Visited a builder of automated pallet stores today. They buy carriers from a catalogue, fit them into their own racking and service them afterwards. They need a battery-driven four-way pallet shuttle: it runs along the storage lanes and along the cross aisle without turning, drives under a pallet, picks it up and takes it away. About 300 a year. Middle of the market: price counts, but a carrier stuck in a lane costs them more.

**Load**
- Up to 1,500 kg on 1,200 x 1,000 mm pallets, with the 1,200 side across the lane.
- Parked pallets have their undersides 225 mm above the lane rails. The empty shuttle must pass with 15 mm to spare and carry a pallet at least 15 mm clear of its supports.

**Rack (fixed)**
- Track centres are 957 mm in the lanes and 1,061 mm in the aisle, with all running surfaces at one level.
- Upright guide walls stand 1,010 mm apart in the lanes and 1,130 mm in the aisle. They are interrupted at crossings.
- Lane rails have gaps of up to 60 mm at crossings. Aisle rails are unbroken.
- Position labels lie between the rails, and the store control talks over wireless LAN.

**Work**
- At least 1 m/s fully loaded, both ways. Picking up a pallet and changing direction may take 4 s each.
- Six hours of mixed work between visits to their 48 V charging stations.
- Dry indoor store, with dust and scraps of wood and film on the rails.

**Handling and safety**
- No more than 400 kg, the limit of their service hoist.
- A stop control at each end that cuts the drives and brakes the shuttle.
- If it dies in a lane, they must be able to lower the load and tow it out from whichever end faces the aisle.
- A technician must be able to unplug the battery and change the main fuse from above without stripping the machine.

---

I start with the weight and the heights. I budget 310 kg for the carrier, but a first tally of the pieces comes nearer 350 kg, so I size with that: (1,500 + 350) x 9.81 = 18.1 kN on the rails. To pass under a pallet at 225 mm with 15 to spare, nothing may stand above 210 mm. To carry it 15 clear, the load faces must reach 240.

## Two directions on one rail level

Swivelling wheels would need room to sweep and a steering drive each. Two sets of wheels, one of which moves up and down, fit the rails better. The aisle wheels sit on two through axles that run the length of the frame, so I leave those fixed. The lane wheels sit on short stubs on two outside beams, joined by two tubes, and that ladder can move as one.

The aisle wheels are 150 mm and the lane wheels 110 mm. The lane set travels 35 mm: 15 down to the rail, then 20 that raises the frame. The deck then stands at 187 + 20 = 207 mm.

A single 110 mm wheel would drop 55 - √(55² - 30²) = 9 mm into a 60 mm gap. I therefore use pairs 114 mm apart, so that one wheel carries while the other crosses. It then takes 4.5 kN at 38.5 mm from the beam: 173 N m, or 113 MPa in its 25 mm stub of quenched and tempered 42CrMo4.

The walls guide the shuttle on replaceable acetal faces on the wheels. The treads are polyurethane, moulded onto grooved steel cores.

## Two lifts, kept apart

One camshaft could work both the wheels and the load bars and save a motor. It would also fix their order, so an empty shuttle would have to raise its bars at changes that don't need it. I give each motion its own 750 W servo with a spring brake.

For the wheel change, hydraulic cylinders would fit, but they need a pump and valves to keep four corners level, and they can leak onto goods. Instead, a cross shaft turns a row of gears on each side, which moves two racks per beam, so all four corners stay in step. Roller rails guide the ladder. All but the ladder and its wheels, about 70 kg, has to rise: 1,780 kg, or 17.5 kN. On a 20 mm pinion radius that is 350 N m before losses, against a 600 N m reducer. At 12.5 mm/s the stroke takes 2.8 s.

For the pallet, eccentrics would hold the load at dead centre but need separate guides for the bars. Toothed 32 mm posts guide and lift in one, inside cast-iron housings. Two lengthwise shafts drive four posts, and a gear row turns both shafts from one reducer. Load and bars are 15.0 kN; at 24 mm radius and through 40:60 teeth that asks 240 N m before losses, against 480. The stroke is 40 mm at 14 mm/s, 2.9 s. The bars are 15 mm S355, grooved and plated, and reach 224 mm on the aisle wheels and 244 in the lane.

## Pulling 1,850 kg

Each travel direction has a 1.2 kW servo. In the aisle, a 15:1 reducer and 30:40 gears drive one axle, which pulls on both rails alike. Its 140 N m peak gives 140 / 0.075 = 1.87 kN, about 1 m/s² before drag. With the gears' losses the reducer sees 108 of its 120 N m. In the lane, a 15:1 hollow-shaft reducer rides on the moving ladder, so no chain has to follow the stroke. It drives the four rear wheels with 100 x 45/43 / 0.055 = 1.90 kN. Rolling drag at an assumed 2 % is 0.36 kN.

Each aisle wheel carries 4.5 kN. Its outer bearing takes 4.5 x 52/39 = 6.0 kN, so I put a spherical roller bearing there, rated at 49 kN, almost under the tread.

## A frame that 300 a year can pay for

Dies and large castings don't pay at this volume. The frame is laser-cut S355, mostly 8 and 10 mm, tabbed and welded. Welding pulls it out of true, so the seats for guides and axle cartridges are milled afterwards, and shims take up what remains at the carriages. The floor is 6 mm aluminium to save weight. The hood is folded 2 mm steel. Gears are hobbed and hardened, shafts turned and ground.

The lift shafts go in from above, so three slots cut the partitions' upper edge; at the front right the shaft slides into a hole instead. The jack housings bridge the slots, with two 8 mm dowels each to carry the thrust past the screws.

I buy motors, reducers, bearings, guides, battery, drives and sensors. The 48 V, 30 Ah battery feeds a 50 A fuse, a contactor and two twin-axis drives, one in each side bay. The supply leads to the drives lie along the floor, many signal leads run under the deck, and grommets and rubber strips protect them at the plates' round holes and sills. Only the lane motor's two leads flex, from a clip on the spine.

A code reader looks down through the floor, lasers look out at the ends and sides, and photocells look for the pallet. The radio sits behind slots in the front panel.

Assembly runs from the bottom up: frame and floor, aisle axles, lift shafts, floor electrics, then the wheel ladder from above. Lane shaft, cross shaft, battery and panels follow, then wheels, hood, lid and bars. In service, six screws free a lid between the bars, over the fuse, the contactor and the battery's six plugs.

## Against the customer's list

- **Payload, 1,500 kg:** the lifts and the aisle wheels' bearings have the margins above. The welded frame and the dowelled joints are to be load-tested. The travel drives are tightest: at peak the lane reducer gives its full 100 N m, and in the aisle gears I estimate 440 MPa at the tooth root, against about 500 for reversing load.
- **Pallet heights:** 18 mm under a parked pallet and 19 above its supports in the lane, both nominal. Sagging pallets and bending bars take some of that, so this is to be tested. On the aisle wheels the load rides 20 mm lower, at 224 mm, so the supports have to end at the lane's mouth. The rack is fixed, so this stays open until the buyer confirms it; otherwise the lift needs 16 mm more stroke.
- **Rails and walls:** met in size. The shuttle is 1,003 mm wide between 1,010 and 1,124 long between 1,130, on the given track centres. The wheel pairs bridge the 60 mm gaps. At a crossing it must stop within 3.5 mm to enter a lane and 3 mm to enter the aisle, which is to be tested.
- **Speed:** met by gearing, 1.18 m/s in the aisle and 1.28 in the lane. Grip is to be tested: peak pull needs a friction of 1.9 / 9.05 = 0.21 on the driven wheels, which dirt may deny.
- **Lift and direction change:** met, 2.9 and 2.8 s.
- **Six hours:** 48 x 30 / 6 = 240 W on average. Loaded travel takes 0.36 x 1.18 = 0.42 kW at the wheels alone, so the battery's size has to be worked out from their real cycle before release, then tested on it. The charging contacts suit 48 V; their place and shape have to be matched to the stations.
- **Labels and wireless LAN:** provided for, but the reader sits 56 mm off the lane's middle and 434 off the aisle's, so I must ask where the labels lie; reception through the panel is to be tested.
- **Dust and scraps:** to be tested. The wheel bearings are sealed and the lane gears encased, but that case runs only 5 mm above the lane rail. A thicker scrap would strike it, so the beams need sweepers ahead of the wheels, which aren't in the model yet.
- **Mass:** met on the estimate, about 350 kg against 400; to be weighed.
- **Stops:** met. There is one at each end, wired through a two-channel relay that drops the contactor and closes the brakes. The stopping distance is to be tested.
- **Rescue:** met for a dead battery, fuse or control board. A failed drive or motor isn't covered: the lift and the lane brake still need a release that works without them. Either end may face the aisle, so each panel has a socket that lowers the load and frees the brakes, feeding the drives past battery, fuse and control board. An M12 tow rod screws into either end plate through a 16 mm hole in the panel, which stays on. The display covers the middle of the front, so the front thread sits 114 mm to the right of it. Pulled there with the 0.36 kN of rolling drag, the loaded shuttle is turned by 0.36 x 114 = 41 N m, which the lane wheels' faces, 862 mm apart, hold with 48 N.
- **Fuse and battery plugs:** met. The lid opens on the fuse and all six plugs. On the battery's rear face the charging plug would lie under the hood, and reaching it would mean taking off bars and hood. I therefore have the pack made with it on the front face, beside the other five, and lead its cable back over the battery. Exchanging the battery still means taking off bars and hood.
- **Price:** not costed.

design.py (build123d, millimetres) builds the pieces and their assembly, and ends with product, the parts list, where each made piece names the folder of its shop programs. Its other words: bodies: what moves as one, the first standing still; joins: how the copies of a body hold; joints: a tree, each at 0 in the pose drawn; stops: copies that meet at the end of a range; couples: gears, screws, belts and cables; rolls: how it runs on the floor; cables: drawn only; order: each copy with the way it comes from, and how far; show: about six seconds of the product at work; along: threaded on before the wire is fixed; carries: the load of its use; yearly: how many are made in a year; spec: the ratings, loads, sizes and flows of such a product; drives: what moves each axis; tools: tool points with their payload. Part 1 of 4:

FILE: design.py
"""Four-way pallet shuttle for 1,500 kg. It stands on its aisle wheels, with the lane wheels drawn up and the lifting bars raised.
It is laid out as seen from its control panel: x across, along the aisle, and y to the rear, along the storage lane.
HEADING then turns the whole shuttle so that the lane runs along the product's +x."""
import math

from build123d import *


X, Y, Z = Vector(1, 0, 0), Vector(0, 1, 0), Vector(0, 0, 1)
HEADING = Rot(0, 0, -90)
SIDES = (-1, 1)
CORNERS = [(sx, sy) for sx in SIDES for sy in SIDES]  # left front, left rear, right front, right rear
BASE = (Align.CENTER, Align.CENTER, Align.MIN)
TOP = (Align.CENTER, Align.CENTER, Align.MAX)


def square(half, u=0, v=0):
    """The four corners of a square bolt pattern."""
    return [(u + a * half, v + b * half) for a, b in CORNERS]


def circle(radius, count, start=0):
    """Points evenly spaced on a bolt circle."""
    return [(radius * math.cos(a), radius * math.sin(a)) for a in (math.radians(start + 360 * k / count) for k in range(count))]


# ---- Standards
PITCH = {3: 0.5, 4: 0.7, 5: 0.8, 6: 1, 8: 1.25, 12: 1.75}  # ISO metric coarse
CLEAR = {3: 3.4, 4: 4.5, 5: 5.5, 6: 6.6, 8: 9}  # ISO 273 medium
WELD_CLEAR = 7  # ISO 273 coarse, for an M6 that goes into the welded frame from a sheet
KEY_HOLE = 7  # passes a hexagon key of up to 5
SINK = 2.24  # ISO 10642 head, times the thread
DRILL_POINT = 140
EDGE = 0.5  # lead-in chamfer
EDGE_BREAK = 0.3  # on the cut edges of the bars, the beams, their covers, the lid and the floor pan; milled but not drawn
SHAFT = 25  # h6, in H7 hubs
SHAFT_SEAT, DOWEL_SEAT = SHAFT + 0.01, 7.98  # k6 under a pressed inner ring; the hole for a pressed 8 m6 dowel
KEY_W, KEY_H, KEY_DEEP, KEY_TOP = 8, 7, 4, 15.8  # DIN 6885 for a 25 shaft
KEY_SHORT, KEY_HUB, KEY_MID, KEY_WIDE, KEY_LONG = 20, 25, 32, 40, 80
BIG_SHAFT, BIG_KEY_W, BIG_KEY_H, BIG_KEY_DEEP, BIG_KEY_TOP = 32, 10, 8, 5, 19.3  # DIN 6885 for a 32 shaft
CLIP_T, GROOVE_D, GROOVE_W = 1.2, 23.9, 1.3  # DIN 471 for a 25 shaft
BEARING_D, BEARING_W, BEARING_SHOULDER = 52, 15, 44  # 6205 and NUP 205
ROLLER_W = 23  # sealed spherical roller bearing 25 x 52
SMALL_BEARING_D, SMALL_BEARING_W, SMALL_SHOULDER = 47, 12, 40  # 6005
BEARING_SEAT, SMALL_SEAT = BEARING_D - 0.02, SMALL_BEARING_D - 0.02  # N7, for a pressed outer ring
SHIM_D, SHIM_T, THRUST_T = 35, 0.5, 1  # DIN 988; the lane shim is picked at assembly, to suit the welded carrier
RING_SHOULDER = 33  # bears on a 6205's inner ring only
MODULE, PRESSURE_ANGLE, BACKLASH = 2, 20, 0.1
TOOTH_PITCH = math.pi * MODULE

# ---- Hood and bars
WIDTH, LENGTH, DECK, SKIRT_Z, SKIN = 977, 1100, 187, 22, 2
CORNER_GAP = 0.5  # the corner seams are welded shut and dressed, but drawn as folded
BAR_X, BAR_W, BAR_L, BAR_T, BAR_R, BAR_TOP = 283, 114, 990, 15, 45, 224
BAR_GAP, LIFT_STROKE = 3, 40
OVERTRAVEL = 1  # from each working end of the lift and the wheel change to its steel stop
BAR_SCREW = 28
BAR_DOWEL, BAR_DOWEL_L, BAR_DOWEL_RISE, BAR_DOWEL_HOLE = 38, 16, 6, (8.5, 8)  # outboard of each post, so that a bar seats one way round only
GROOVE_PITCH, BAR_GROOVE_W, BAR_GROOVE_DEEP = 14, 4, 0.8  # anti-slip grooves
BAR_GROOVES = [(k * GROOVE_PITCH, 550 if abs(k) == 2 else 930) for k in range(-3, 4)]  # place across, length
BAR_WINDOW_X, BAR_WINDOW_Y, BAR_WINDOW = 255, 424, (20, 40)
PAN_W, PAN_L, PAN_Z = 126, 1004, 162
LID_W, LID_L, LID_GAP = 2 * (BAR_X - BAR_GAP) - BAR_W, 500, 1
LID_SCREWS_Y, LID_TAP_DEEP, LEDGE_W = (-215, 0, 215), 8, 24  # painted screws into the spines, and a ledge under each seam
FITTING_Y, FITTING, FITTING_WINDOW, FITTING_SCREWS = 195, (52, 40), (22, 12), [(-19, 0), (19, 0)]
FITTING_SEAT, FITTING_OPENING = (72, 60), (24, 44)
PANEL_W, PANEL_Z0, PANEL_Z1, PANEL_T, PANEL_Y = 284, 24, 174, 3, 545
PANEL_SCREWS = [(u, v) for u in (-96, 132) for v in (33, 166)]
SCREEN = (-87, 73, 42, 162)
SLOTS_X, SLOT_W, SLOT_Z0, SLOT_Z1 = (-131, -110), 11, 32, 166
CONTROLS_X = (92, 114)
LAMPS = [(u, v) for v in (160, 145) for u in CONTROLS_X]
BUTTONS = [(u, v) for v in (123, 101, 79, 57) for u in CONTROLS_X][:7]
BUTTON_KINDS = ["Blue", "Stop", "Blue", "Red", "Yellow", "Red", "Green"]
BUTTON_HOLE, LAMP_HOLE = 16.2, 8.2
DISPLAY_STUDS = [(u, v) for u in (-50, 36) for v in (35, 168.5)]
REAR_PANEL_Y = 520  # recessed, so that the stop button ends flush with the skirt
STOP_BUTTON, CHARGER, CHARGER_SCREW, REAR_LASER, RESCUE = (96, 75), (-52, 80), 22, (32, 100), (-112, 60)  # x, z on the rear face
FRONT_RESCUE, TOW_HOLE = (92, 35), 16  # the second rescue socket, below the buttons; the hole in each panel that a tow rod passes
END_PROPS, SIDE_PROPS = [(s * 215, 33) for s in SIDES], [(s * 240, 75) for s in SIDES]  # standoffs that take a knock on the skirts

# ---- Frame
PLATE, THIN_PLATE, FLOOR_T = 10, 6, 6
FRAME_Z0, FRAME_Z1 = 24, DECK - SKIN
SIDE_X, END_Y, END_HALF, FLOOR_HALF = 385, 465, 418, 416  # inner faces; end plates and floor reach to within a finger of the wheel beams
FRONT_WALL, REAR_WALL = -355, 295  # the partitions' rear faces
PAN_NOTCH_R = 16  # under the bar pans, where the partitions' upper chord steps down to the jacks
SPINE_X, SPINE_T = 205, 8
RIB_W = SIDE_X - BAR_X - PAN_W / 2 - BAR_GAP  # along the top of each side plate, against the twist of the idlers' studs
SEAT_DEEP, SEAT_PLAY = 1, 0.1  # faces for the guides and the cartridges, milled after welding
TOW_EYES = {-1: (114, 57), 1: (0, 66)}  # M12 in the front and the rear plate; the front one lies clear of the display
TAB_PLAY, SIDE_TAB, SPINE_TAB = 0.1, (135, 170), (95, 125)
FLOOR_TAPS_SIDE, FLOOR_TAPS_END, FLOOR_TAPS_WALL = (-210, -105, 0, 105, 210), (-270, -120, 120, 270), (-140, 60)
HOOD_TAPS = [s * (BAR_X + u) for s in SIDES for u in (9, 45)]
EDGE_TAP_DEEP, CELL_ARM_TAP_DEEP, BEAM_TAP_DEEP = 12, 8, 9
ACCESS, VENT_W, VENT_Z, VENTS_X = 11, 8, (50, 148), [s * (160 + 16 * k) for s in SIDES for k in range(4)]  # all too narrow for a finger

# ---- Aisle wheels and their drive
AISLE_D, AISLE_W, AISLE_X, AISLE_Y, AISLE_ARCH = 150, 55, 363, 503, 86  # AISLE_Y: the wheel's inner face
AISLE_Z = AISLE_D / 2
TREAD = 8
RIM_GROOVE_W, RIM_GROOVE_DEEP, RIM_GROOVE_IN = 6, 1.5, 10  # two grooves and a knurl lock each tread to its core
AISLE_CAP_D, AISLE_CAP_T, AISLE_HUB = 70, 5, 52
AISLE_CAP_SCREWS = circle(24, 6, 30)
WEAR_D, WEAR_T, WEAR_BORE, WEAR_LIP, WEAR_PLAY, WEAR_LEAD = 125, 7, 62, 2, 0.6, 2  # the wheel's plastic face, on which the rail's wall guides it
AISLE_DISH_D, AISLE_DISH = 112, 30
CARTRIDGE_FACE, CARTRIDGE_L, CARTRIDGE_PILOT, CARTRIDGE_D, CARTRIDGE_FLANGE = 3, 60, 60, 98, 12
CARTRIDGE_Y = END_Y + PLATE - SEAT_DEEP - CARTRIDGE_FACE
CARTRIDGE_RELIEF = 0.3  # under the spigot and the bearing, so that only the flange seats
CARTRIDGE_SCREWS, CARTRIDGE_SPACER = square(29), 20
AXLE_HOLE, AXLE_SPLIT = 40, 195  # the half axles meet here
AXLE_GEAR_TEETH, AISLE_PINION_TEETH, AISLE_GEAR_W, AISLE_GEAR_BOSS, AXLE_GEAR_L, AXLE_GEAR_SCREW = 40, 30, 15, 2, 43, 30
AISLE_MOTOR_X, MOTOR_PLATE_Y, MOTOR_PLATE_T, MOTOR_PLATE_NOSE = -307, -257, 15, (8, 30)  # the nose carries a third axle bearing into the side plate
AISLE_CENTRES = MODULE * (AXLE_GEAR_TEETH + AISLE_PINION_TEETH) / 2
AISLE_MESH = math.degrees(math.acos((AISLE_MOTOR_X + AISLE_X) / AISLE_CENTRES))
AISLE_MOTOR_Z = AISLE_Z + AISLE_CENTRES * math.sin(math.radians(AISLE_MESH))
MOTOR_PLATE_FACE = MOTOR_PLATE_Y - MOTOR_PLATE_T
AISLE_REDUCER_D, AISLE_REDUCER_L, AISLE_REDUCER_PILOT, AISLE_REDUCER_SCREWS, AISLE_RATIO = 77, 98, 50, square(25), 15

# ---- Lane wheels and their carrier
LANE_D, LANE_W, LANE_X, LANE_Z, BOGIE_Y, BOGIE_HALF, LANE_ARCH = 110, 40, 458.5, 70, 374, 57, 59  # LANE_X: the wheel's inner face
LANE_CAP_D, LANE_CAP_T, LANE_CAP_Z, LANE_CAP_DISH = 86, 5, 38, (74, 1.5)  # plastic; its rim stands proud and runs on the rail's wall
LANE_CAP_SCREWS = circle(31.5, 4, 45)
CHANGE_STROKE = 35
LANE_SEAT, LANE_LIP, LANE_SPIGOT_D, WHEEL_GEAR_SCREWS = 4, 3.5, 52, circle(34, 4)  # the lip runs in the gear guard
BEAM_X, BEAM_T, BEAM_ENDS, BEAM_Z0, BEAM_Z1 = 425, 15, (-466, 483), 30, 178
BEAM_WINDOW, COVER_LAP = (-175, 175, 58, 152), 16  # the wheel-change gears are greased through it
COVER_SCREWS = [(u, v) for u in (-183, 183) for v in (52, 158)]
GUARD_DEEP, GUARD_WALL, GUARD_FRONT, GUARD_PLAY, GUARD_CAP = 18, 2, 3, 1.2, (46, 32)  # a closed case round the three lane gears
GUARD_EARS, GUARD_EAR_T, GUARD_SLOT, GUARD_SCREWS = (-68, 68, 105, 173), 4, 32, [(s * 61, v) for s in SIDES for v in (140, 166)]
TUBE_Y, TUBE_Z, TUBE_W, TUBE_H, TUBE_WALL, TUBE_R = 441, 141, 40, 30, 4, 5
WHEEL_GEAR_TEETH, LANE_PINION_TEETH, WHEEL_GEAR_W, LANE_PINION_L = 45, 43, 13.5, 26
LANE_SHAFT_Z = LANE_Z + math.sqrt((MODULE * (WHEEL_GEAR_TEETH + LANE_PINION_TEETH) / 2) ** 2 - BOGIE_HALF**2)
LANE_REDUCER_X, LANE_REDUCER_W, LANE_REDUCER_SCREWS, LANE_NECK, LANE_DROP, LANE_RATIO = 200, 90, square(32), 77, 20, 15
GUIDE_Y, RAIL_Z, RAIL_W, RAIL_L, GUIDE_H = 250, 110, 20, 148, 30  # size 20 roller profile rail
BLOCK_Z, BLOCK_W, BLOCK_L, BLOCK_TAP_DEEP = 130, 44, 106, 10  # its long carriage
GUIDE_SHIM_T = BEAM_X - SIDE_X - PLATE - GUIDE_H + 2 * SEAT_DEEP  # picked in steps of 0.05, to suit the gap that is measured at each carriage
RAIL_SCREWS, BLOCK_SCREWS = [(0, 60 * k) for k in (-1, 0, 1)], [(a * 16, b * 25) for a, b in CORNERS]
STOP_L, STOP_SIZE, STOP_TAP_DEEP, BRACE_SCREWS = 95, 25, 18, (61, 81)  # each stop block also bridges the tie tube's notch, from end plate to side plate
STOP_X, STOP_Z = SIDE_X - STOP_SIZE / 2, TUBE_Z + TUBE_H / 2 + OVERTRAVEL + STOP_SIZE / 2

# ---- Wheel change
GEAR_W, STUD_COLLAR, STUD_L, END_PLAY = 22, 2.5, 28.7, 0.1
BUSH_D, BUSH_L = 28, 20
WASHER_D, WASHER_T, END_TAP_DEEP = 38, 6, 22
CHANGE_Z, CHANGE_PINION_TEETH, CHANGE_IDLER_TEETH, CHANGE_RATIO = 120, 20, 60, 500
IDLER_D = MODULE * CHANGE_IDLER_TEETH
RACK_Y = (3 * IDLER_D + MODULE * CHANGE_PINION_TEETH) / 2
CHANGE_Y = IDLER_D / 2
CHANGE_IDLERS_Y = (IDLER_D / 2 - RACK_Y, 1.5 * IDLER_D - RACK_Y, RACK_Y - IDLER_D / 2)
RACK_W, RACK_L, RACK_BACK, RACK_HOLE, RACK_SCREW = 28, 67, 22, 13, 22
RACK_Z = CHANGE_Z + 2.75 * TOOTH_PITCH  # a quarter pitch off, so that one rack serves front and rear
RACK_GAPS = [(k + 0.25) * TOOTH_PITCH for k in range(-5, 6)]
PINION_W, HOUSING_PILOT, HOUSING_FLANGE, HOUSING_SCREWS = 24, 56, 6, circle(35, 4, 45)
COUPLING_X, COUPLING_D, COUPLING_L, COUPLING_KEY, SHAFT_GAP = 308, 42, 70, 19, 1
CHANGE_REDUCER_SIZE, CHANGE_REDUCER_W, CHANGE_REDUCER_SCREWS, CHANGE_NECK = 126, 116, square(48), 140

# ---- Pallet lift
POST_Y, POST_D = 325, 32
LIFT_X, LIFT_Z, LIFT_RATIO = 250, 90, 350
DRIVE_GEAR_TEETH, LIFT_IDLER_TEETH, SHAFT_GEAR_TEETH, LIFT_PINION_TEETH = 40, 50, 60, 24
OUTER_IDLER_X, DRIVE_CENTRES = LIFT_X - MODULE * (SHAFT_GEAR_TEETH + LIFT_IDLER_TEETH) / 2, MODULE * (DRIVE_GEAR_TEETH + LIFT_IDLER_TEETH) / 2
LIFT_MOTOR_X = DRIVE_CENTRES - OUTER_IDLER_X
LIFT_IDLERS_X = (-OUTER_IDLER_X, LIFT_MOTOR_X + DRIVE_CENTRES, OUTER_IDLER_X)
MARK_D, MARK_R, MARK_UP = 14, 34, 4.5 * 360 / LIFT_IDLER_TEETH  # a hole in the right idler, which stands before one switch at each end of the stroke
MARK_DOWN = MARK_UP + 360 * LIFT_STROKE / (LIFT_PINION_TEETH * TOOTH_PITCH) * SHAFT_GEAR_TEETH / LIFT_IDLER_TEETH
LIFT_SWITCHES = [(OUTER_IDLER_X + u, LIFT_Z + v) for angle in (MARK_DOWN, MARK_UP) for u, v in circle(MARK_R, 1, angle)]
JACK_OFFSET = BAR_X - LIFT_X
POST_PITCH_LINE = JACK_OFFSET - MODULE * LIFT_PINION_TEETH / 2
POST_GAPS = [LIFT_Z + k * TOOTH_PITCH for k in range(-2, 10)]
FLANGE_D, FLANGE_T, FLANGE_SEAT = 96, 12, 3
FLANGE_FLOAT, FLANGE_HOLE, FLANGE_RECESS = 1, 10, (16, 5)  # each flange finds its place under the bar, and its screw is then tightened through the bar
FLANGE_Z = BAR_TOP - BAR_T - FLANGE_T
POST_Z0, POST_Z1, POST_FLAT = 66, FLANGE_Z + FLANGE_SEAT, 151
JACK_X0, JACK_X1, JACK_HALF, JACK_BACK, JACK_Z0, JACK_Z1 = -66, 32, 30, 33, 57, FLANGE_Z - LIFT_STROKE - OVERTRAVEL - SKIN
JACK_SCREWS, JACK_TAP_DEEP = [(u, v) for u in (-57, 23) for v in (66, 140)], 18
JACK_DOWELS, JACK_DOWEL_L = [(JACK_SCREWS[0][0], 122), (-AISLE_MOTOR_X - BAR_X, AISLE_MOTOR_Z)], 24  # ISO 8734; they carry the partition's thrust across the lift shaft's slot
JACK_STEP_W, JACK_STEP_DEEP = 30, 5  # down the back of the left jacks, to clear the aisle pinion's washer
WIPER_D, WIPER_H, WASHER_ROOM = 40, 4, 41
JACK_COVER_D, JACK_COVER_SCREWS, JACK_COVER_TAP = 104, [(-26, 0), (26, 0)], 7  # keeps the wiper in and closes the hole in the bar pan
SHAFT_GEAR_L, DRIVE_GEAR_L = 45, 43
LIFT_REDUCER_D, LIFT_REDUCER_L, LIFT_REDUCER_PILOT, LIFT_REDUCER_SCREWS = 125, 150, 110, square(46)

# ---- Motors and electrics
MOTOR_SQUARE, MOTOR_PILOT, MOTOR_SHAFT, MOTOR_SCREWS, MOTOR_FLANGE = 80, 70, 19, circle(45, 4, 45), 8  # 80 frame servo
MOTOR_PLUGS, PLUG_RISE, PLUG_REACH = (-112, -140), 51, 14  # power and encoder sockets
BATTERY, BATTERY_X, BATTERY_PORT_Z = (284, 200, 144), -63, 152  # its sockets lie above the cross shaft, open to the hand
BATTERY_Y = REAR_WALL - PLATE - BATTERY[1] / 2
BATTERY_PORTS = {"plus": -165, "minus": -115, "auxiliary": -75, "charge": 5, "data": 30, "switch": 55}
HANDLE, HANDLE_BAR, HANDLE_WELL, HANDLES_X = (50, 120), 8, 12, (-90, 90)  # two bails that fold into the top
STRAP_Y, STRAP_W, STRAP_FOOT, STRAP_SCREW = 240, 30, 26, 16
ANGLE_X, ANGLE_L, ANGLE_LEG, ANGLE_SCREWS = -155, 70, 28, [(-22, -18), (22, -18)]
BOARD, BOARD_AT, BOARD_T, BOARD_RISE = (170, 84), (105, -294), 1.6, 10
BOARD_HOLES = [(a * 80, b * 37) for a, b in CORNERS] + [(0, s * 21) for s in SIDES]
BOARD_PLUGS = {"left laser": (-76, -14), "left photocell": (-67, -32), "laser": (-51, -32), "radio": (-33, -32), "display": (-15, -32), "panel": (16, -32),
               "right laser": (44, -32), "right photocell": (55.5, -32), "deck photocell": (-67, 30), "supply": (-55, 30), "safety": (-39, 30), "rear box": (-15, 30),
               "battery": (5, 30), "drives": (19, 30), "bars down": (66, 20), "bars up": (66, 8)}
PHOTOCELL, PHOTOCELL_Y, PHOTOCELL_SCREW = (36, 20, 12), 409, 12
CELL_ARM_Z, CELL_ARM_SCREWS, CELL_SLOT = PAN_Z - 3, (-10, 10), (36, 12)
SWITCH_L, SWITCH_GAP, SWITCH_LEAD = 30, 1, 8
CARRIER_SWITCHES = [(-40, TUBE_Z + SWITCH_LEAD), (-16, TUBE_Z - CHANGE_STROKE - SWITCH_LEAD)]  # each sees an edge of the rear tie tube, in the last 5 of the stroke
SIDE_LASER, SIDE_LASER_D, SIDE_LASER_L, SIDE_LASER_TIP = (-381, 116), 18, 60, 420  # y, z: each looks along the aisle, through the raised beam and over the gap between the front lane wheels
FOOT_T, FOOT_REACH, SOCKET_L = 3, 6, 6
BOX_PORTS = (-72, -48, -24, 24, 48, 72)
TERMINAL, TERMINAL_SIZE = (-45, 109), (46, 126, 28)  # on the display's back, so that the panel is wired on the bench
CONTROL_LEADS = [(x, z, deep, rise + 4 * CONTROLS_X.index(x)) for points, deep, rise in ((BUTTONS, 30, 7), (LAMPS, 18, 3)) for x, z in points]  # place, length of the tail, height of its way
PANEL_LEADS = [(167, 13), (167, 23)]  # z and height of the ways that lead off the panel: to the board, to the battery's switch input
UNITS = {  # cased units: size, the axis on which the two feet lie, sockets as (point, way, diameter)
    "Servo drive": ((50, 150, 130), Y, [*(((25, v, 117), X, 14) for v in (-43.5, -15.5, 15.5, 43.5)),
                                        ((25, -63.5, 9), X, 14), ((25, -40, 19), X, 10), ((25, -20, 30), X, 10), ((25, 30, 16), X, 12)]),
    "Fuse holder": ((36, 80, 36), X, [((0, 25, 36), Z, 10), ((0, -25, 36), Z, 10)]),
    "Contactor": ((50, 50, 56), X, [((0, 13, 56), Z, 10), ((0, -13, 56), Z, 10), ((25, 15, 14), X, 8)]),
    "Distribution block": ((66, 30, 40), Y, [((-15, 0, 40), Z, 10), ((15, 0, 40), Z, 10), ((-33, 0, 9), -X, 14), ((33, 0, 9), X, 14)]),
    "Converter": ((100, 56, 36), X, [((-30, 8, 36), Z, 10), ((35, -15, 36), Z, 10), ((35, 12, 36), Z, 10)]),
    "Safety relay": ((23, 90, 100), Y, [((0, 32, 100), Z, 10), ((-11.5, -10, 14), -X, 8), ((-11.5, 32, 14), -X, 10), ((0, -32, 100), Z, 10), ((0, 0, 100), Z, 10)]),
    "Sensor box": ((172, 30, 25), X, [*(((u, 15, 12), Y, 9) for u in BOX_PORTS), ((-8, 0, 25), Z, 9), ((72, 0, 25), Z, 12)]),
    "Code reader": ((36, 50, 45), X, [((0, -25, 12), -Y, 10)]),
    "Laser sensor": ((30, 40, 58), X, [((0, -20, 30), -Y, 9)]),
    "Radio": ((36, 44, 60), X, [((0, 22, 30), Y, 9)]),
    "Panel terminal": (TERMINAL_SIZE, X, [((-TERMINAL_SIZE[0] / 2, z - TERMINAL[1], rise), -X, d) for z, rise, d in
                                          [*((z, rise, 3.6) for _, z, _, rise in CONTROL_LEADS), (*PANEL_LEADS[0], 9), (*PANEL_LEADS[1], 6)]]),
}
FLOOR_UNITS = {"Servo drive": [(-305, 175, 1), (305, -176.5, -1)], "Fuse holder": [(-165, -5, 1)], "Contactor": [(-165, -125, 1)], "Distribution block": [(-130, -200, 1)],
               "Converter": [(-45, 12, 1)], "Safety relay": [(66, -100, 1)], "Sensor box": [(8, 325, 1)], "Code reader": [(56, 434, 1)]}  # x, y, and -1 if turned round
FRONT_LASER, RADIO = (-112, 62), (-120, 114)
DISPLAY_DEEP, DISPLAY_PORT = 30, (-80, 60)
FRONT_RUN, DECK_RUN, FLOOR_RUN, FLEX_RUN = PANEL_LEADS[0][0], 177, 36, 151  # heights at which the leads run
LASER_RUN, SWITCH_RUN, PANEL_RUN = -158, 99, 121  # where three of them pass the front plate
BAY_RUN = (-227, 40)  # x, z of the rear rescue lead beside the left spine
GEAR_PASS = (184, 44)  # x, z of the front rescue lead, where it passes below the mesh of two lift gears
GEAR_RUN = -415  # y of the side lasers' leads, between the lift gears and the tie tube
GROMMET_HOLE, GROMMET_FLANGE, GROMMETS = 14, 18, {"Sensor grommet": 4, "Signal grommet": 5, "Power grommet": 8}
FRONT_GROMMETS = [*((x, FRONT_RUN, 5) for x in (LASER_RUN, RADIO[0], DISPLAY_PORT[0], SWITCH_RUN)), (PANEL_RUN, FRONT_RUN, 8), (*FRONT_RESCUE, 8)]  # x, z and the lead's diameter
REAR_GROMMETS = [*((x, FLOOR_RUN, 4) for x, _ in (*CARRIER_SWITCHES, REAR_LASER)), (*STOP_BUTTON, 5), (*CHARGER, 8), (*RESCUE, 8)]
MOTOR_WINDOWS, MOTOR_SILL, FLEX_WINDOW, FLEX_SILL, FRONT_SILL, REAR_SILL = ((-235, -175), (-105, -10)), 126, (140, 202), 112, 148, 170  # cable ways
FLOOR_WINDOW = (-215, -55, 0, 62)  # power and bus cables
CHAFE = (44, 8, 2)  # rubber strips on their sills
CLIP_Y, CLIP_SPACER = 26, 10  # where the lane motor's two flexing leads are held


# ---------------------------------------------------------------- sketching helpers
def holes(d, points):
    with Locations(*points):
        Circle(d / 2, mode=Mode.SUBTRACT)


def area(u0, u1, v0, v1, r=0, mode=Mode.ADD):
    """A rectangle between two pairs of lines, with round corners."""
    with Locations(((u0 + u1) / 2, (v0 + v1) / 2)):
        if r:
            RectangleRounded(abs(u1 - u0), abs(v1 - v0), r, mode=mode)
        else:
            Rectangle(abs(u1 - u0), abs(v1 - v0), mode=mode)


def window(u0, u1, v0, v1, r=0):
    area(u0, u1, v0, v1, r, Mode.SUBTRACT)


def tab_slot(u0, u1, tab):
    window(min(u0, u1) - TAB_PLAY, max(u0, u1) + TAB_PLAY, tab[0] - TAB_PLAY, tab[1] + TAB_PLAY)


def stepped(start, *steps, bore=False):
    """The (diameter, z) outline of a turned face from its steps (diameter, end), with every outside corner chamfered."""
    way, points = -1 if bore else 1, []
    for k, (d, end) in enumerate(steps):
        low = k == 0 or way * (d - steps[k - 1][0]) > 0
        high = k == len(steps) - 1 or way * (d - steps[k + 1][0]) > 0
        points += [(d - 2 * way * EDGE, start), (d, start + EDGE)] if low else [(d, start)]
        points += [(d, end - EDGE), (d - 2 * way * EDGE, end)] if high else [(d, end)]
        start = end
    return points


def half_section(outer, inner=None):
    """The sketch that a turned piece is revolved from."""
    inner = inner or [(0, outer[0][1]), (0, outer[-1][1])]
    with BuildSketch(Plane.XZ) as section:
        with BuildLine():
            Polyline(*[(d / 2, z) for d, z in outer + inner[::-1]], close=True)
        make_face()
    return section.sketch


def tap_drill(d, deep):
    """Diameter and depth of the hole under a blind thread."""
    return round(d - PITCH[d], 2), deep + 3 * PITCH[d]


def blind(d, deep, places, mouth=None):
    """Drilled holes with their points, each into -z of its place."""
    point = d / 2 / math.tan(math.radians(DRILL_POINT / 2))
    with BuildPart(mode=Mode.PRIVATE) as hole:
        revolve(half_section([(0, -deep - point), (d, -deep), *(mouth or [(d, 0)])], [(0, 0)]), Axis.Z)
    with Locations(*places):
        add(hole.part, mode=Mode.SUBTRACT)


def tapped(d, deep, places):
    """Blind threads, each into -z of its place."""
    core, drilled = tap_drill(d, deep)
    blind(core, drilled, places, [(core, -deep), (d, -deep), (d, 0)])


def countersunk(d, points, z, deep):
    with Locations(*[(u, v, z) for u, v in points]):
        CounterSinkHole(CLEAR[d] / 2, SINK * d / 2, deep, 90)


def keyways(*ways, d=SHAFT, w=KEY_W, deep=KEY_DEEP):
    """Closed keyways (middle, length) on the +x side of a shaft."""
    with BuildSketch(Plane.YZ.offset(d / 2 - deep), mode=Mode.PRIVATE) as slots:
        for middle, length in ways:
            with Locations((0, middle)):
                SlotOverall(length, w, rotation=90)
    extrude(slots.sketch, deep, mode=Mode.SUBTRACT)


def hub_keyway(z0, z1, w=KEY_W, top=KEY_TOP):
    with Locations((top / 2, 0, (z0 + z1) / 2)):
        Box(top, w, z1 - z0, mode=Mode.SUBTRACT)


def clip_grooves(*starts):
    for z in starts:
        revolve(half_section([(SHAFT + 1, z), (SHAFT + 1, z + GROOVE_W)], [(GROOVE_D, z), (GROOVE_D, z + GROOVE_W)]), Axis.Z, mode=Mode.SUBTRACT)


def tip_d(teeth):
    return MODULE * (teeth + 2)


def gear_teeth(teeth, z0, z1):
    """Cuts the involute gaps into a blank; a tooth points along +x."""
    alpha, pitch = math.radians(PRESSURE_ANGLE), MODULE * teeth / 2
    base, root, out = pitch * math.cos(alpha), pitch - 1.25 * MODULE, pitch + 1.1 * MODULE
    low = max(base, root)

    def flank(r, side):
        roll = math.acos(min(base / r, 1))
        half = (TOOTH_PITCH / 2 + BACKLASH) / (2 * pitch) - (math.tan(alpha) - alpha) + math.tan(roll) - roll
        return r * math.cos(half), side * r * math.sin(half)

    with BuildSketch(mode=Mode.PRIVATE) as gap:
        with BuildLine():
            for side in SIDES:
                ThreePointArc(flank(low, side), flank(0.6 * low + 0.4 * out, side), flank(out, side))
                if root < base:
                    Line(flank(root, side), flank(low, side))
            Line(flank(root, -1), flank(root, 1))
            Polyline(flank(out, -1), (out + 1, 0), flank(out, 1))
        make_face()
    gaps = [Pos(0, 0, z0) * Rot(0, 0, 360 * (k + 0.5) / teeth) * gap.face() for k in range(teeth)]
    extrude(gaps, z1 - z0, Z, mode=Mode.SUBTRACT)


def rack_gaps(plane, middles):
    """The sketch of a rack's gaps: the pitch line is u = 0, the teeth point to +u."""
    slope, half = math.tan(math.radians(PRESSURE_ANGLE)), (TOOTH_PITCH / 2 + BACKLASH) / 2
    with BuildSketch(plane) as gaps:
        with Locations(*[(0, v) for v in middles]):
            Polygon(*[(u, side * (half + u * slope)) for u, side in ((-1.25 * MODULE, -1), (1.2 * MODULE, -1), (1.2 * MODULE, 1), (-1.25 * MODULE, 1))], align=None)
    return gaps.sketch


def channel(plane, width, floor, rim):
    """The section of a U of sheet: its floor's outer face at v = floor, its legs ending at v = rim."""
    way, far = math.copysign(1, rim - floor), 2 * rim - floor
    with BuildSketch(plane) as section:
        area(-width / 2, width / 2, floor, far, 2 * SKIN)
        window(SKIN - width / 2, width / 2 - SKIN, floor + way * SKIN, far, SKIN)
        window(-width, width, rim, far + way)
    return section.sketch


def folded_box(width, length, floor, rim):
    """A sheet box with four flanges; the end flanges close the corners."""
    extrude(channel(Plane.XZ, width, floor, rim), length / 2 - 2 * SKIN, both=True)
    extrude(channel(Plane.YZ, length, floor, rim), width / 2 - 2 * SKIN, both=True)
    start = floor + math.copysign(2 * SKIN, rim - floor)
    with BuildSketch(Plane.XY.offset(start), mode=Mode.PRIVATE) as corners:
        for s in SIDES:
            area(-width / 2, width / 2, s * (length / 2 - SKIN), s * length / 2)
            area(s * (width / 2 - SKIN), s * width / 2, SKIN + CORNER_GAP - length / 2, length / 2 - SKIN - CORNER_GAP)
    extrude(corners.sketch, rim - start, Z)


def at(x, y, z, axis=Z, ahead=None):
    """A place with its z along axis and its x along ahead; on a level axis its y points up."""
    return Plane((x, y, z), x_dir=ahead or (X if abs(axis.Z) > 0.5 else Z.cross(axis)), z_dir=axis).location


def feet(unit):
    size, way, _ = UNITS[unit]
    return [(s * way.X * (size[0] / 2 + FOOT_REACH), s * way.Y * (size[1] / 2 + FOOT_REACH)) for s in SIDES]


END_FACE = END_Y + PLATE
UNIT_PLACES = {name: [at(x, y, FRAME_Z0, Z, s * X) for x, y, s in spots] for name, spots in FLOOR_UNITS.items()}
UNIT_PLACES["Laser sensor"] = [at(FRONT_LASER[0], -END_FACE, FRONT_LASER[1], -Y, -Z), at(REAR_LASER[0], END_FACE, REAR_LASER[1], Y)]
UNIT_PLACES["Radio"] = [at(RADIO[0], -END_FACE, RADIO[1], -Y)]
UNIT_PLACES["Panel terminal"] = [at(TERMINAL[0], DISPLAY_DEEP - PANEL_Y, TERMINAL[1], Y)]
UNIT_SCREWS = [place * Pos(u, v, FOOT_T) for name, places in UNIT_PLACES.items() if name != "Panel terminal" for place in places for u, v in feet(name)]
TERMINAL_SCREWS = [(TERMINAL[0] + u, TERMINAL[1] + v) for u, v in feet("Panel terminal")]
BATTERY_X1, BATTERY_Y0, BATTERY_Z1 = BATTERY_X + BATTERY[0] / 2, BATTERY_Y - BATTERY[1] / 2, FRAME_Z0 + BATTERY[2]
BATTERY_SCREWS = [(BATTERY_X1 + STRAP_SCREW, STRAP_Y + s * 8) for s in SIDES] + [(ANGLE_X + u, BATTERY_Y0 + v) for u, v in ANGLE_SCREWS]
FLOOR_SCREWS = [*((s * (SIDE_X + PLATE / 2), y) for s in SIDES for y in FLOOR_TAPS_SIDE), *((x, s * (END_Y + PLATE / 2)) for s in SIDES for x in FLOOR_TAPS_END),
                *((x, wall - PLATE / 2) for wall in (FRONT_WALL, REAR_WALL) for x in FLOOR_TAPS_WALL)]
JACK_BOLTS = [(s * (BAR_X + u), v) for s in SIDES for u, v in JACK_SCREWS]
JACK_PINS = [(s * (BAR_X + u), v) for s in SIDES for u, v in JACK_DOWELS]
LIFT_REDUCER_BOLTS = [(LIFT_MOTOR_X + u, LIFT_Z + v) for u, v in LIFT_REDUCER_SCREWS]
AISLE_REDUCER_BOLTS = [(AISLE_MOTOR_X + u, AISLE_MOTOR_Z + v) for u, v in AISLE_REDUCER_SCREWS]
CELL_ARM_TAPS = [s * BAR_WINDOW_X + u for s in SIDES for u in CELL_ARM_SCREWS]


def edge_places(along, v, way, t=PLATE):
    """Places for threads in the upper (1) or lower (-1) edge of a frame plate."""
    return [at(u, v, t / 2, way * Y) for u in along]


# ---------------------------------------------------------------- frame: each plate lies flat, its y is the height
def side_plate(side):
    """Seen from outside: the left plate is the right one's mirror image, with room for the aisle drive."""
    with BuildPart() as plate:
        with BuildSketch():
            area(-END_Y, END_Y, FRAME_Z0, FRAME_Z1)
            for s in SIDES:  # the tie tubes land on these notches
                window(s * (TUBE_Y - TUBE_W / 2 - 5), s * (END_Y + 20), TUBE_Z - TUBE_H / 2 - CHANGE_STROKE - OVERTRAVEL, FRAME_Z1 + 20, 5)
                holes(CLEAR[6], [(s * GUIDE_Y, RAIL_Z + v) for _, v in RAIL_SCREWS])
                holes(8, [(s * (END_Y - along), STOP_Z) for along in BRACE_SCREWS])
            with Locations((BOGIE_Y, LANE_SHAFT_Z - CHANGE_STROKE / 2)):  # the lane shaft rises and falls in this slot
                SlotCenterToCenter(CHANGE_STROKE + 2 * OVERTRAVEL, 30, rotation=90, mode=Mode.SUBTRACT)
            window(AXLE_SPLIT - COUPLING_L / 2 - 3, AXLE_SPLIT + COUPLING_L / 2 + 3, AISLE_Z - 10, AISLE_Z + 10, 4)  # room for the coupling
            for wall in (FRONT_WALL, REAR_WALL):
                tab_slot(wall - PLATE, wall, SIDE_TAB)
            if side < 0:  # the motor plate's nose, the axle gear and its hub
                tab_slot(MOTOR_PLATE_FACE - 5, MOTOR_PLATE_Y, (AISLE_Z - MOTOR_PLATE_NOSE[1], AISLE_Z + MOTOR_PLATE_NOSE[1]))
                window(MOTOR_PLATE_FACE - AISLE_GEAR_W - 5, MOTOR_PLATE_FACE, AISLE_Z - 39, AISLE_Z + 39, 4)
                window(MOTOR_PLATE_FACE - AXLE_GEAR_L - 3, MOTOR_PLATE_FACE, AISLE_Z - 10, AISLE_Z + 10, 4)
            holes(SHAFT, [(y, CHANGE_Z) for y in CHANGE_IDLERS_Y])
            holes(HOUSING_PILOT, [(CHANGE_Y, CHANGE_Z)])
            holes(6, [(CHANGE_Y + u, CHANGE_Z + v) for u, v in HOUSING_SCREWS])
            holes(SIDE_LASER_D, [SIDE_LASER])
        extrude(amount=PLATE)
        with Locations(*[(s * GUIDE_Y, RAIL_Z, PLATE) for s in SIDES]):  # the rails' seats
            Box(RAIL_W + SEAT_PLAY, 2 * FRAME_Z1, SEAT_DEEP, align=TOP, mode=Mode.SUBTRACT)
        tapped(6, EDGE_TAP_DEEP, edge_places(FLOOR_TAPS_SIDE, FRAME_Z0, -1))
        if side < 0:
            mirror(about=Plane.YZ, mode=Mode.REPLACE)
    return plate.part


def make_side_plate():
    return side_plate(1)


def make_drive_side_plate():
    return side_plate(-1)


def make_side_rib():
    with BuildPart() as rib:
        with BuildSketch():
            area(-RIB_W / 2, RIB_W / 2, FRONT_WALL, REAR_WALL - PLATE)
        extrude(amount=SPINE_T)
    return rib.part


def end_plate_taps(end):
    """M4 threads for the standoffs and the units behind the panel; the rear plate is seen from behind."""
    return PANEL_SCREWS + END_PROPS + [(-end * p.X, p.Z) for p in (screw.position for screw in UNIT_SCREWS) if end * p.Y > END_FACE]


def end_plate(end):
    with BuildPart() as plate:
        with BuildSketch():
            area(-END_HALF, END_HALF, FRAME_Z0, FRAME_Z1)
            for s in SIDES:
                window(s * (BAR_X - PAN_W / 2 - 2), s * (BAR_X + PAN_W / 2 + 2), PAN_Z, FRAME_Z1 + 20, 3)
                window(s * BAR_WINDOW_X - PHOTOCELL[0] / 2 - 1, s * BAR_WINDOW_X + PHOTOCELL[0] / 2 + 1, CELL_ARM_Z, FRAME_Z1)
                holes(AXLE_HOLE, [(s * AISLE_X, AISLE_Z)])
                holes(8, [(s * AISLE_X + u, AISLE_Z + v) for u, v in CARTRIDGE_SCREWS])
                holes(CLEAR[8], [(s * STOP_X, STOP_Z)])
            for x in VENTS_X:
                window(x - VENT_W / 2, x + VENT_W / 2, *VENT_Z, 3)
            holes(4, end_plate_taps(end))
            holes(12, [TOW_EYES[end]])
            holes(GROMMET_HOLE, [(-end * x, z) for x, z, _ in (FRONT_GROMMETS if end < 0 else REAR_GROMMETS)])
            if end < 0:
                holes(ACCESS, JACK_BOLTS + JACK_PINS + LIFT_REDUCER_BOLTS + [(LIFT_MOTOR_X, LIFT_Z)])
            else:
                holes(8, [(-x, z) for x, z in CARRIER_SWITCHES])
        extrude(amount=PLATE)
        with Locations(*[(s * AISLE_X, AISLE_Z, CARTRIDGE_Y - CARTRIDGE_RELIEF - END_Y) for s in SIDES]):
            Cylinder(CARTRIDGE_PILOT / 2, PLATE, align=BASE, mode=Mode.SUBTRACT)
        with Locations(*[(s * AISLE_X, AISLE_Z, PLATE) for s in SIDES]):  # spot faces, which aim the cartridges
            Cylinder(CARTRIDGE_D / 2 + EDGE, SEAT_DEEP, align=TOP, mode=Mode.SUBTRACT)
        tapped(6, EDGE_TAP_DEEP, edge_places(FLOOR_TAPS_END, FRAME_Z0, -1) + edge_places(HOOD_TAPS, PAN_Z, 1))
        tapped(4, CELL_ARM_TAP_DEEP, edge_places(CELL_ARM_TAPS, CELL_ARM_Z, 1))
    return plate.part


def make_front_plate():
    return end_plate(-1)


def make_rear_plate():
    return end_plate(1)


def partition_outline():
    area(-SIDE_X, SIDE_X, FRAME_Z0, FRAME_Z1)
    area(-SIDE_X - PLATE, SIDE_X + PLATE, *SIDE_TAB)
    for s in SIDES:
        window(s * (BAR_X - PAN_W / 2 - 2), s * (BAR_X + PAN_W / 2 + 2), JACK_Z1 - 2, FRAME_Z1 + 20, PAN_NOTCH_R)
        window(s * (AISLE_X - 20), s * (SIDE_X + 30), AISLE_Z - 20, AISLE_Z + 20, 12)
        tab_slot(s * SPINE_X, s * (SPINE_X + SPINE_T), SPINE_TAB)


def lift_shaft_slot(side):
    """The lift shaft drops into this slot, and its jack bridges it."""
    window(side * LIFT_X - SHAFT / 2 - 1.5, side * LIFT_X + SHAFT / 2 + 1.5, LIFT_Z, FRAME_Z1 + 20)


def make_front_partition():
    with BuildPart() as plate:
        with BuildSketch():
            partition_outline()
            lift_shaft_slot(-1)
            holes(BEARING_SHOULDER, [(s * LIFT_X, LIFT_Z) for s in SIDES])
            holes(SHAFT, [(x, LIFT_Z) for x in LIFT_IDLERS_X])
            holes(LIFT_REDUCER_PILOT, [(LIFT_MOTOR_X, LIFT_Z)])
            holes(CLEAR[8], LIFT_REDUCER_BOLTS)
            holes(KEY_HOLE, AISLE_REDUCER_BOLTS)
            holes(DOWEL_SEAT, JACK_PINS)  # the outer left one first passes the key for the aisle pinion's screw
            holes(8, LIFT_SWITCHES)
            holes(GROMMET_HOLE, [GEAR_PASS])
            window(24, 180, FRONT_SILL, 173, 6)  # cable window
        extrude(amount=PLATE)
        countersunk(8, JACK_BOLTS, PLATE, PLATE)
        tapped(6, EDGE_TAP_DEEP, edge_places(FLOOR_TAPS_WALL, FRAME_Z0, -1))
    return plate.part


LANE_MOTOR_X, LANE_MOTOR_Z = LANE_REDUCER_X - LANE_REDUCER_W / 2, LANE_SHAFT_Z - LANE_DROP


def make_rear_partition():
    with BuildPart() as plate:
        with BuildSketch():
            partition_outline()
            for s in SIDES:
                lift_shaft_slot(s)
            holes(CLEAR[8], JACK_BOLTS)
            holes(DOWEL_SEAT, JACK_PINS)
            holes(BEARING_SHOULDER, [(s * LIFT_X, LIFT_Z) for s in SIDES])  # clears the bearings' inner rings
            window(LANE_MOTOR_X - 43, LANE_MOTOR_X + 43, 38, 162, 5)  # the lane motor rises and falls here
            holes(GROMMET_HOLE, [BAY_RUN])
            window(-85, 92, REAR_SILL, FRAME_Z1 + 20, 4)  # cable notch
            window(-70, 70, 60, 145, 12)  # saves 0.9 kg
        extrude(amount=PLATE)
        tapped(6, EDGE_TAP_DEEP, edge_places(FLOOR_TAPS_WALL, FRAME_Z0, -1))
    return plate.part


def make_spine():
    with BuildPart() as plate:
        with BuildSketch():
            area(FRONT_WALL, REAR_WALL - PLATE, FRAME_Z0, FRAME_Z1)
            area(FRONT_WALL - PLATE, REAR_WALL, *SPINE_TAB)
            window(CHANGE_Y - 22, CHANGE_Y + 22, CHANGE_Z - 22, FRAME_Z1 + 30, 20)  # the cross shaft drops into this slot
            holes(CLEAR[8], [(CHANGE_Y + u, CHANGE_Z + v) for u, v in CHANGE_REDUCER_SCREWS])
            tab_slot(MOTOR_PLATE_FACE, MOTOR_PLATE_Y, SPINE_TAB)
            window(STRAP_Y - STRAP_W / 2 - 1, STRAP_Y + STRAP_W / 2 + 1, BATTERY_Z1 - 6, BATTERY_Z1 + SKIN)  # takes the battery strap's tongue
            for y0, y1 in MOTOR_WINDOWS:
                window(y0, y1, MOTOR_SILL, 173, 8)
            window(*FLEX_WINDOW, FLEX_SILL, FRAME_Z1 + 20, 8)
            holes(5, [(CLIP_Y, FLEX_RUN - P_CLIP_HX)])
            window(*FLOOR_WINDOW, 8)
        extrude(amount=SPINE_T)
        tapped(3, LID_TAP_DEEP, edge_places(LID_SCREWS_Y, FRAME_Z1, 1, SPINE_T))
    return plate.part


def make_motor_plate():
    """A bulkhead across the left bay. It holds both the reducer and the axle, so the gears' forces stay within it."""
    reach, half = MOTOR_PLATE_NOSE
    with BuildPart() as plate:
        with BuildSketch():
            area(-SIDE_X, -SPINE_X - SPINE_T, FRAME_Z0, PAN_Z - 2)
            area(-SIDE_X, RIB_W - SIDE_X, FRAME_Z0, FRAME_Z1 - SPINE_T)
            area(-SIDE_X - reach, -SIDE_X, AISLE_Z - half, AISLE_Z + half)
            area(-SPINE_X - SPINE_T, -SPINE_X, *SPINE_TAB)
            lift_shaft_slot(-1)
            holes(SHAFT + 3, [(-LIFT_X, LIFT_Z)])
            holes(SMALL_SHOULDER, [(-AISLE_X, AISLE_Z)])
            holes(AISLE_REDUCER_PILOT, [(AISLE_MOTOR_X, AISLE_MOTOR_Z)])
        extrude(amount=MOTOR_PLATE_T)
        with Locations((-AISLE_X, AISLE_Z, MOTOR_PLATE_T)):
            Hole(SMALL_SEAT / 2, SMALL_BEARING_W)
        countersunk(6, AISLE_REDUCER_BOLTS, MOTOR_PLATE_T, MOTOR_PLATE_T)
    return plate.part


FLOOR_TAPS = [(p.X, p.Y) for p in (screw.position for screw in UNIT_SCREWS) if abs(p.Y) < END_Y] + BATTERY_SCREWS
BOARD_POSTS = [(BOARD_AT[0] + u, BOARD_AT[1] + v) for u, v in BOARD_HOLES]


def make_floor_pan():
    with BuildPart() as pan:
        with BuildSketch():
            RectangleRounded(2 * FLOOR_HALF, 2 * (END_FACE + 3), 5)
            holes(WELD_CLEAR, FLOOR_SCREWS)
            holes(WASHER_D + 6, [(sx * BAR_X, sy * POST_Y) for sx, sy in CORNERS])
            holes(24, [FLOOR_UNITS["Code reader"][0][:2]])
            holes(4, FLOOR_TAPS)
            holes(3, BOARD_POSTS)
        extrude(amount=FLOOR_T)
    return pan.part


def make_stop_block():
    with BuildPart() as block:
        Box(STOP_SIZE, STOP_SIZE, STOP_L, align=TOP)
        tapped(8, STOP_TAP_DEEP, [Location()])
        with Locations(*[at(STOP_SIZE / 2, 0, -along, X) for along in BRACE_SCREWS]):
            Hole(CLEAR[8] / 2, STOP_SIZE)
    return block.part


# ---------------------------------------------------------------- hood, bars and panels
def make_hood():
    with BuildPart() as hood:
        folded_box(WIDTH, LENGTH, DECK, SKIRT_Z)
        with BuildSketch(Plane.XY.offset(DECK)):
            with Locations(*[(s * BAR_X, 0) for s in SIDES]):
                RectangleRounded(BAR_W + 2 * BAR_GAP, BAR_L + 2 * BAR_GAP, BAR_R + BAR_GAP)
            Rectangle(2 * BAR_X, LID_L + 2 * LID_GAP)
        extrude(amount=-SKIN, mode=Mode.SUBTRACT)
        with BuildSketch(Plane.XZ):
            with Locations(*[(s * AISLE_X, 0) for s in SIDES]):
                SlotCenterToCenter(2 * AISLE_Z, 2 * AISLE_ARCH, rotation=90)
            area(-PANEL_W / 2 - 1, PANEL_W / 2 + 1, 0, PANEL_Z1 + 1, 3)
        extrude(amount=LENGTH, both=True, mode=Mode.SUBTRACT)
        with BuildSketch(Plane.YZ):
            for s in SIDES:
                area(s * BOGIE_Y - BOGIE_HALF - LANE_ARCH, s * BOGIE_Y + BOGIE_HALF + LANE_ARCH, -LANE_D, LANE_Z + LANE_ARCH, LANE_ARCH)
        extrude(amount=WIDTH, both=True, mode=Mode.SUBTRACT)
    return hood.part


LID_SCREWS = [(s * (SPINE_X + SPINE_T / 2), y) for s in SIDES for y in LID_SCREWS_Y]

def make_deck_lid():
    with BuildPart() as lid:
        with BuildSketch():
            RectangleRounded(LID_W, LID_L, 1)
            with Locations(*[(0, s * FITTING_Y) for s in SIDES]):
                RectangleRounded(*FITTING, 4, mode=Mode.SUBTRACT)
        extrude(amount=SKIN)
        countersunk(3, LID_SCREWS, SKIN, SKIN)
    return lid.part


def make_lid_ledge():
    with BuildPart() as ledge:
        with BuildSketch():
            RectangleRounded(2 * (SPINE_X - 2), LEDGE_W, 2)
        extrude(amount=SKIN)
    return ledge.part


def make_bar_pan():
    with BuildPart() as pan:
        folded_box(PAN_W, PAN_L, PAN_Z, FRAME_Z1)
        with BuildSketch(Plane.XY.offset(PAN_Z)):
            for s in SIDES:
                with Locations((0, s * POST_Y)):
                    Circle(FLANGE_D / 2 + 2)
                with Locations(*[(BAR_WINDOW_X - BAR_X, s * y) for y in (PHOTOCELL_Y, END_Y + PLATE / 2)]):
                    SlotOverall(*CELL_SLOT)
                with Locations(*[(x - BAR_X, s * (END_Y + PLATE / 2)) for x in HOOD_TAPS if x > 0]):
                    Circle(WELD_CLEAR / 2)
        extrude(amount=SKIN, mode=Mode.SUBTRACT)
    return pan.part


BAR_SCREWS = [point for s in SIDES for point in square(BAR_SCREW, 0, s * POST_Y)]
BAR_DOWEL_PLACES = [at(BAR_DOWEL, s * POST_Y, 0, -Z) for s in SIDES]


def make_lifting_bar():
    with BuildPart() as bar:
        with BuildSketch():
            RectangleRounded(BAR_W, BAR_L, BAR_R)
            with Locations(*[(BAR_WINDOW_X - BAR_X, s * BAR_WINDOW_Y) for s in SIDES]):
                RectangleRounded(*BAR_WINDOW, 5, mode=Mode.SUBTRACT)
            holes(KEY_HOLE, [(0, s * POST_Y) for s in SIDES])  # over the flanges' screws
        extrude(amount=BAR_T)
        with BuildSketch(Plane.XY.offset(BAR_T)):
            for x, length in BAR_GROOVES:
                with Locations((x, 0)):
                    SlotOverall(length, BAR_GROOVE_W, rotation=90)
        extrude(amount=-BAR_GROOVE_DEEP, mode=Mode.SUBTRACT)
        countersunk(8, BAR_SCREWS, BAR_T, BAR_T)
        blind(*BAR_DOWEL_HOLE, BAR_DOWEL_PLACES)
    return bar.part


def make_deck_fitting():
    with BuildPart() as plate:
        with BuildSketch():
            RectangleRounded(FITTING[0] - 1, FITTING[1] - 1, 3.5)
            RectangleRounded(*FITTING_WINDOW, 2, mode=Mode.SUBTRACT)
        extrude(amount=SKIN)
        countersunk(3, [(0, s * PHOTOCELL_SCREW) for s in SIDES] + FITTING_SCREWS, SKIN, SKIN)
    return plate.part


def make_fitting_seat():
    with BuildPart() as seat:
        with BuildSketch():
            RectangleRounded(*FITTING_SEAT, 4)
            RectangleRounded(*FITTING_OPENING, 2, mode=Mode.SUBTRACT)
            holes(3, FITTING_SCREWS)
        extrude(amount=PANEL_T)
    return seat.part


CELL_SCREWS = [(s * PHOTOCELL_SCREW, 0) for s in SIDES]
CELL_ARM_HOLES = [(u, END_Y + PLATE / 2 - PHOTOCELL_Y) for u in CELL_ARM_SCREWS]


def make_cell_arm():
    with BuildPart() as arm:
        with BuildSketch():
            area(-PHOTOCELL[0] / 2, PHOTOCELL[0] / 2, -PHOTOCELL[1] / 2, END_FACE + 2 - PHOTOCELL_Y, 3)
            Circle(5, mode=Mode.SUBTRACT)
            holes(CLEAR[3], CELL_SCREWS)
            holes(CLEAR[4], CELL_ARM_HOLES)
        extrude(amount=SKIN)
    return arm.part


def make_control_panel():
    with BuildPart() as panel:
        with BuildSketch():
            area(-PANEL_W / 2, PANEL_W / 2, PANEL_Z0, PANEL_Z1, 2)
            window(*SCREEN, 1)
            for x in SLOTS_X:
                window(x - SLOT_W / 2, x + SLOT_W / 2, SLOT_Z0, SLOT_Z1, 2)
            holes(BUTTON_HOLE, BUTTONS + [FRONT_RESCUE])
            holes(TOW_HOLE, [TOW_EYES[-1]])
            holes(LAMP_HOLE, LAMPS)
            holes(3, DISPLAY_STUDS)
        extrude(amount=PANEL_T)
        countersunk(4, PANEL_SCREWS, PANEL_T, PANEL_T)
    return panel.part


def make_rear_panel():
    with BuildPart() as panel:
        with BuildSketch():
            area(-PANEL_W / 2, PANEL_W / 2, PANEL_Z0, PANEL_Z1, 2)
            holes(BUTTON_HOLE, [(-x, z) for x, z in (STOP_BUTTON, CHARGER, RESCUE)])
            holes(TOW_HOLE, [TOW_EYES[1]])
            holes(CLEAR[4], [(s * CHARGER_SCREW - CHARGER[0], CHARGER[1]) for s in SIDES])
            window(-REAR_LASER[0] - 17, -REAR_LASER[0] + 17, REAR_LASER[1] - 22, REAR_LASER[1] + 22, 3)
        extrude(amount=PANEL_T)
        countersunk(4, PANEL_SCREWS, PANEL_T, PANEL_T)
    return panel.part


def make_slot_window():  # black to the eye, clear to the laser and the radio
    with BuildPart() as pane:
        with BuildSketch():
            area(SLOTS_X[0] - 10, SLOTS_X[1] + 9, SLOT_Z0 - 6, SLOT_Z1 + 6, 2)
        extrude(amount=SKIN)
    return pane.part


def make_battery_strap():
    foot, top, leg = FRAME_Z0 + SKIN, BATTERY_Z1 + SKIN, BATTERY_X1 + SKIN
    with BuildPart() as strap:
        with BuildSketch(Plane.XZ) as section:
            area(-SPINE_X - SPINE_T, leg, BATTERY_Z1, top)
            area(BATTERY_X1, leg, FRAME_Z0, top)
            area(BATTERY_X1, BATTERY_X1 + STRAP_FOOT, FRAME_Z0, foot)
            for radius, corners in ((SKIN, [(BATTERY_X1, BATTERY_Z1), (leg, foot)]), (2 * SKIN, [(leg, top), (BATTERY_X1, FRAME_Z0)])):
                fillet([v for v in section.vertices() if (round(v.X), round(v.Y)) in corners], radius)
        extrude(amount=STRAP_W / 2, both=True)
        with Locations(*[(x, y - STRAP_Y, foot) for x, y in BATTERY_SCREWS[:2]]):
            Hole(CLEAR[4] / 2, SKIN)
    return strap.part


def make_battery_angle():
    with BuildPart() as angle:
        with BuildSketch(Plane.YZ):
            area(-2 * ANGLE_LEG, 0, 0, 2 * ANGLE_LEG, 2 * SKIN)
            window(-2 * ANGLE_LEG, -SKIN, SKIN, 2 * ANGLE_LEG, SKIN)
            area(-ANGLE_LEG, 0, 0, ANGLE_LEG, mode=Mode.INTERSECT)
        extrude(amount=ANGLE_L / 2, both=True)
        with Locations(*[(u, v, SKIN) for u, v in ANGLE_SCREWS]):
            Hole(CLEAR[4] / 2, SKIN)
    return angle.part


def make_control_board():
    with BuildPart() as board:
        with BuildSketch():
            Rectangle(*BOARD)
            holes(3.2, BOARD_HOLES)
        extrude(amount=BOARD_T)
    return board.part


# ---------------------------------------------------------------- wheels
def rim_grooves(width):
    """Where the two grooves in a core's rim begin."""
    return RIM_GROOVE_IN, width - RIM_GROOVE_IN - RIM_GROOVE_W


def rim_rings(d, width, mode):
    """The grooves in a core, or the tread's ribs that fill them."""
    rim, floor = d - 2 * TREAD, d - 2 * (TREAD + RIM_GROOVE_DEEP)
    for z in rim_grooves(width):
        revolve(half_section([(rim + 1, z), (rim + 1, z + RIM_GROOVE_W)], [(floor, z), (floor, z + RIM_GROOVE_W)]), Axis.Z, mode=mode)


def tyre(d, width):
    """A slightly crowned tread, one millimetre inside each face of its core."""
    crown = 0.5
    with BuildPart() as tread:
        revolve(half_section([(d - 6 * crown, 1), (d - 2 * crown, 2), (d, width / 2), (d - 2 * crown, width - 2), (d - 6 * crown, width - 1)],
                             [(d - 2 * TREAD, 1), (d - 2 * TREAD, width - 1)]), Axis.Z)
        rim_rings(d, width, Mode.ADD)
    return tread.part


def make_aisle_tyre():
    return tyre(AISLE_D, AISLE_W)


def make_lane_tyre():
    return tyre(LANE_D, LANE_W)


def with_lead(outline):
    """A plastic face's outer edge is bevelled, to ride over the joints in the rail's wall."""
    d, face = outline[-2][0], outline[-1][1]
    return outline[:-2] + [(d, face - WEAR_LEAD), (d - 2 * WEAR_LEAD, face)]


AISLE_CORE = stepped(0, (AISLE_D - 2 * TREAD, AISLE_W)), stepped(0, (AISLE_DISH_D, AISLE_DISH), (SHAFT, AISLE_HUB), (WEAR_D + 1, AISLE_W), bore=True)
AISLE_CAP = stepped(0, (WEAR_BORE - WEAR_PLAY, WEAR_LIP), (AISLE_CAP_D, AISLE_CAP_T))
WEAR_RING = with_lead(stepped(0, (WEAR_D, WEAR_T))), stepped(0, (WEAR_BORE, WEAR_LIP), (AISLE_CAP_D + 1, WEAR_T), bore=True)
LANE_CORE = (stepped(-LANE_LIP - LANE_SEAT, (LANE_SPIGOT_D - 0.03, -LANE_LIP), (LANE_D - 2 * TREAD, LANE_W)),
             stepped(-LANE_LIP - LANE_SEAT, (BEARING_SHOULDER, LANE_SEAT), (BEARING_SEAT, LANE_CAP_Z), (LANE_CAP_D + 1, LANE_W), bore=True))
LANE_CAP_SPIGOT, LANE_CAP_FLOOR = LANE_CAP_Z - LANE_SEAT - 2 * BEARING_W, LANE_CAP_T - LANE_CAP_DISH[1]
LANE_CAP = with_lead(stepped(-LANE_CAP_SPIGOT, (BEARING_D - 0.3, 0), (LANE_CAP_D, LANE_CAP_T)))
CAP_TAP_DEEP, GEAR_TAP_DEEP = 11, 13


def make_aisle_core():
    with BuildPart() as core:
        revolve(half_section(*AISLE_CORE), Axis.Z)
        rim_rings(AISLE_D, AISLE_W, Mode.SUBTRACT)
        hub_keyway(AISLE_DISH, AISLE_HUB)
        tapped(5, CAP_TAP_DEEP, [Pos(u, v, AISLE_HUB) for u, v in AISLE_CAP_SCREWS])
    return core.part


def make_aisle_cap():
    with BuildPart() as cap:
        revolve(half_section(AISLE_CAP), Axis.Z)
        countersunk(8, [(0, 0)], AISLE_CAP_T, AISLE_CAP_T)
        countersunk(5, AISLE_CAP_SCREWS, AISLE_CAP_T, AISLE_CAP_T)
    return cap.part


def make_wear_ring():
    """The cap holds it by its lip."""
    with BuildPart() as ring:
        revolve(half_section(*WEAR_RING), Axis.Z)
    return ring.part


def make_lane_core():
    with BuildPart() as core:
        revolve(half_section(*LANE_CORE), Axis.Z)
        rim_rings(LANE_D, LANE_W, Mode.SUBTRACT)
        tapped(4, CAP_TAP_DEEP, [Pos(u, v, LANE_CAP_Z) for u, v in LANE_CAP_SCREWS])
        tapped(5, GEAR_TAP_DEEP, [at(u, v, -LANE_LIP, -Z) for u, v in WHEEL_GEAR_SCREWS])
    return core.part
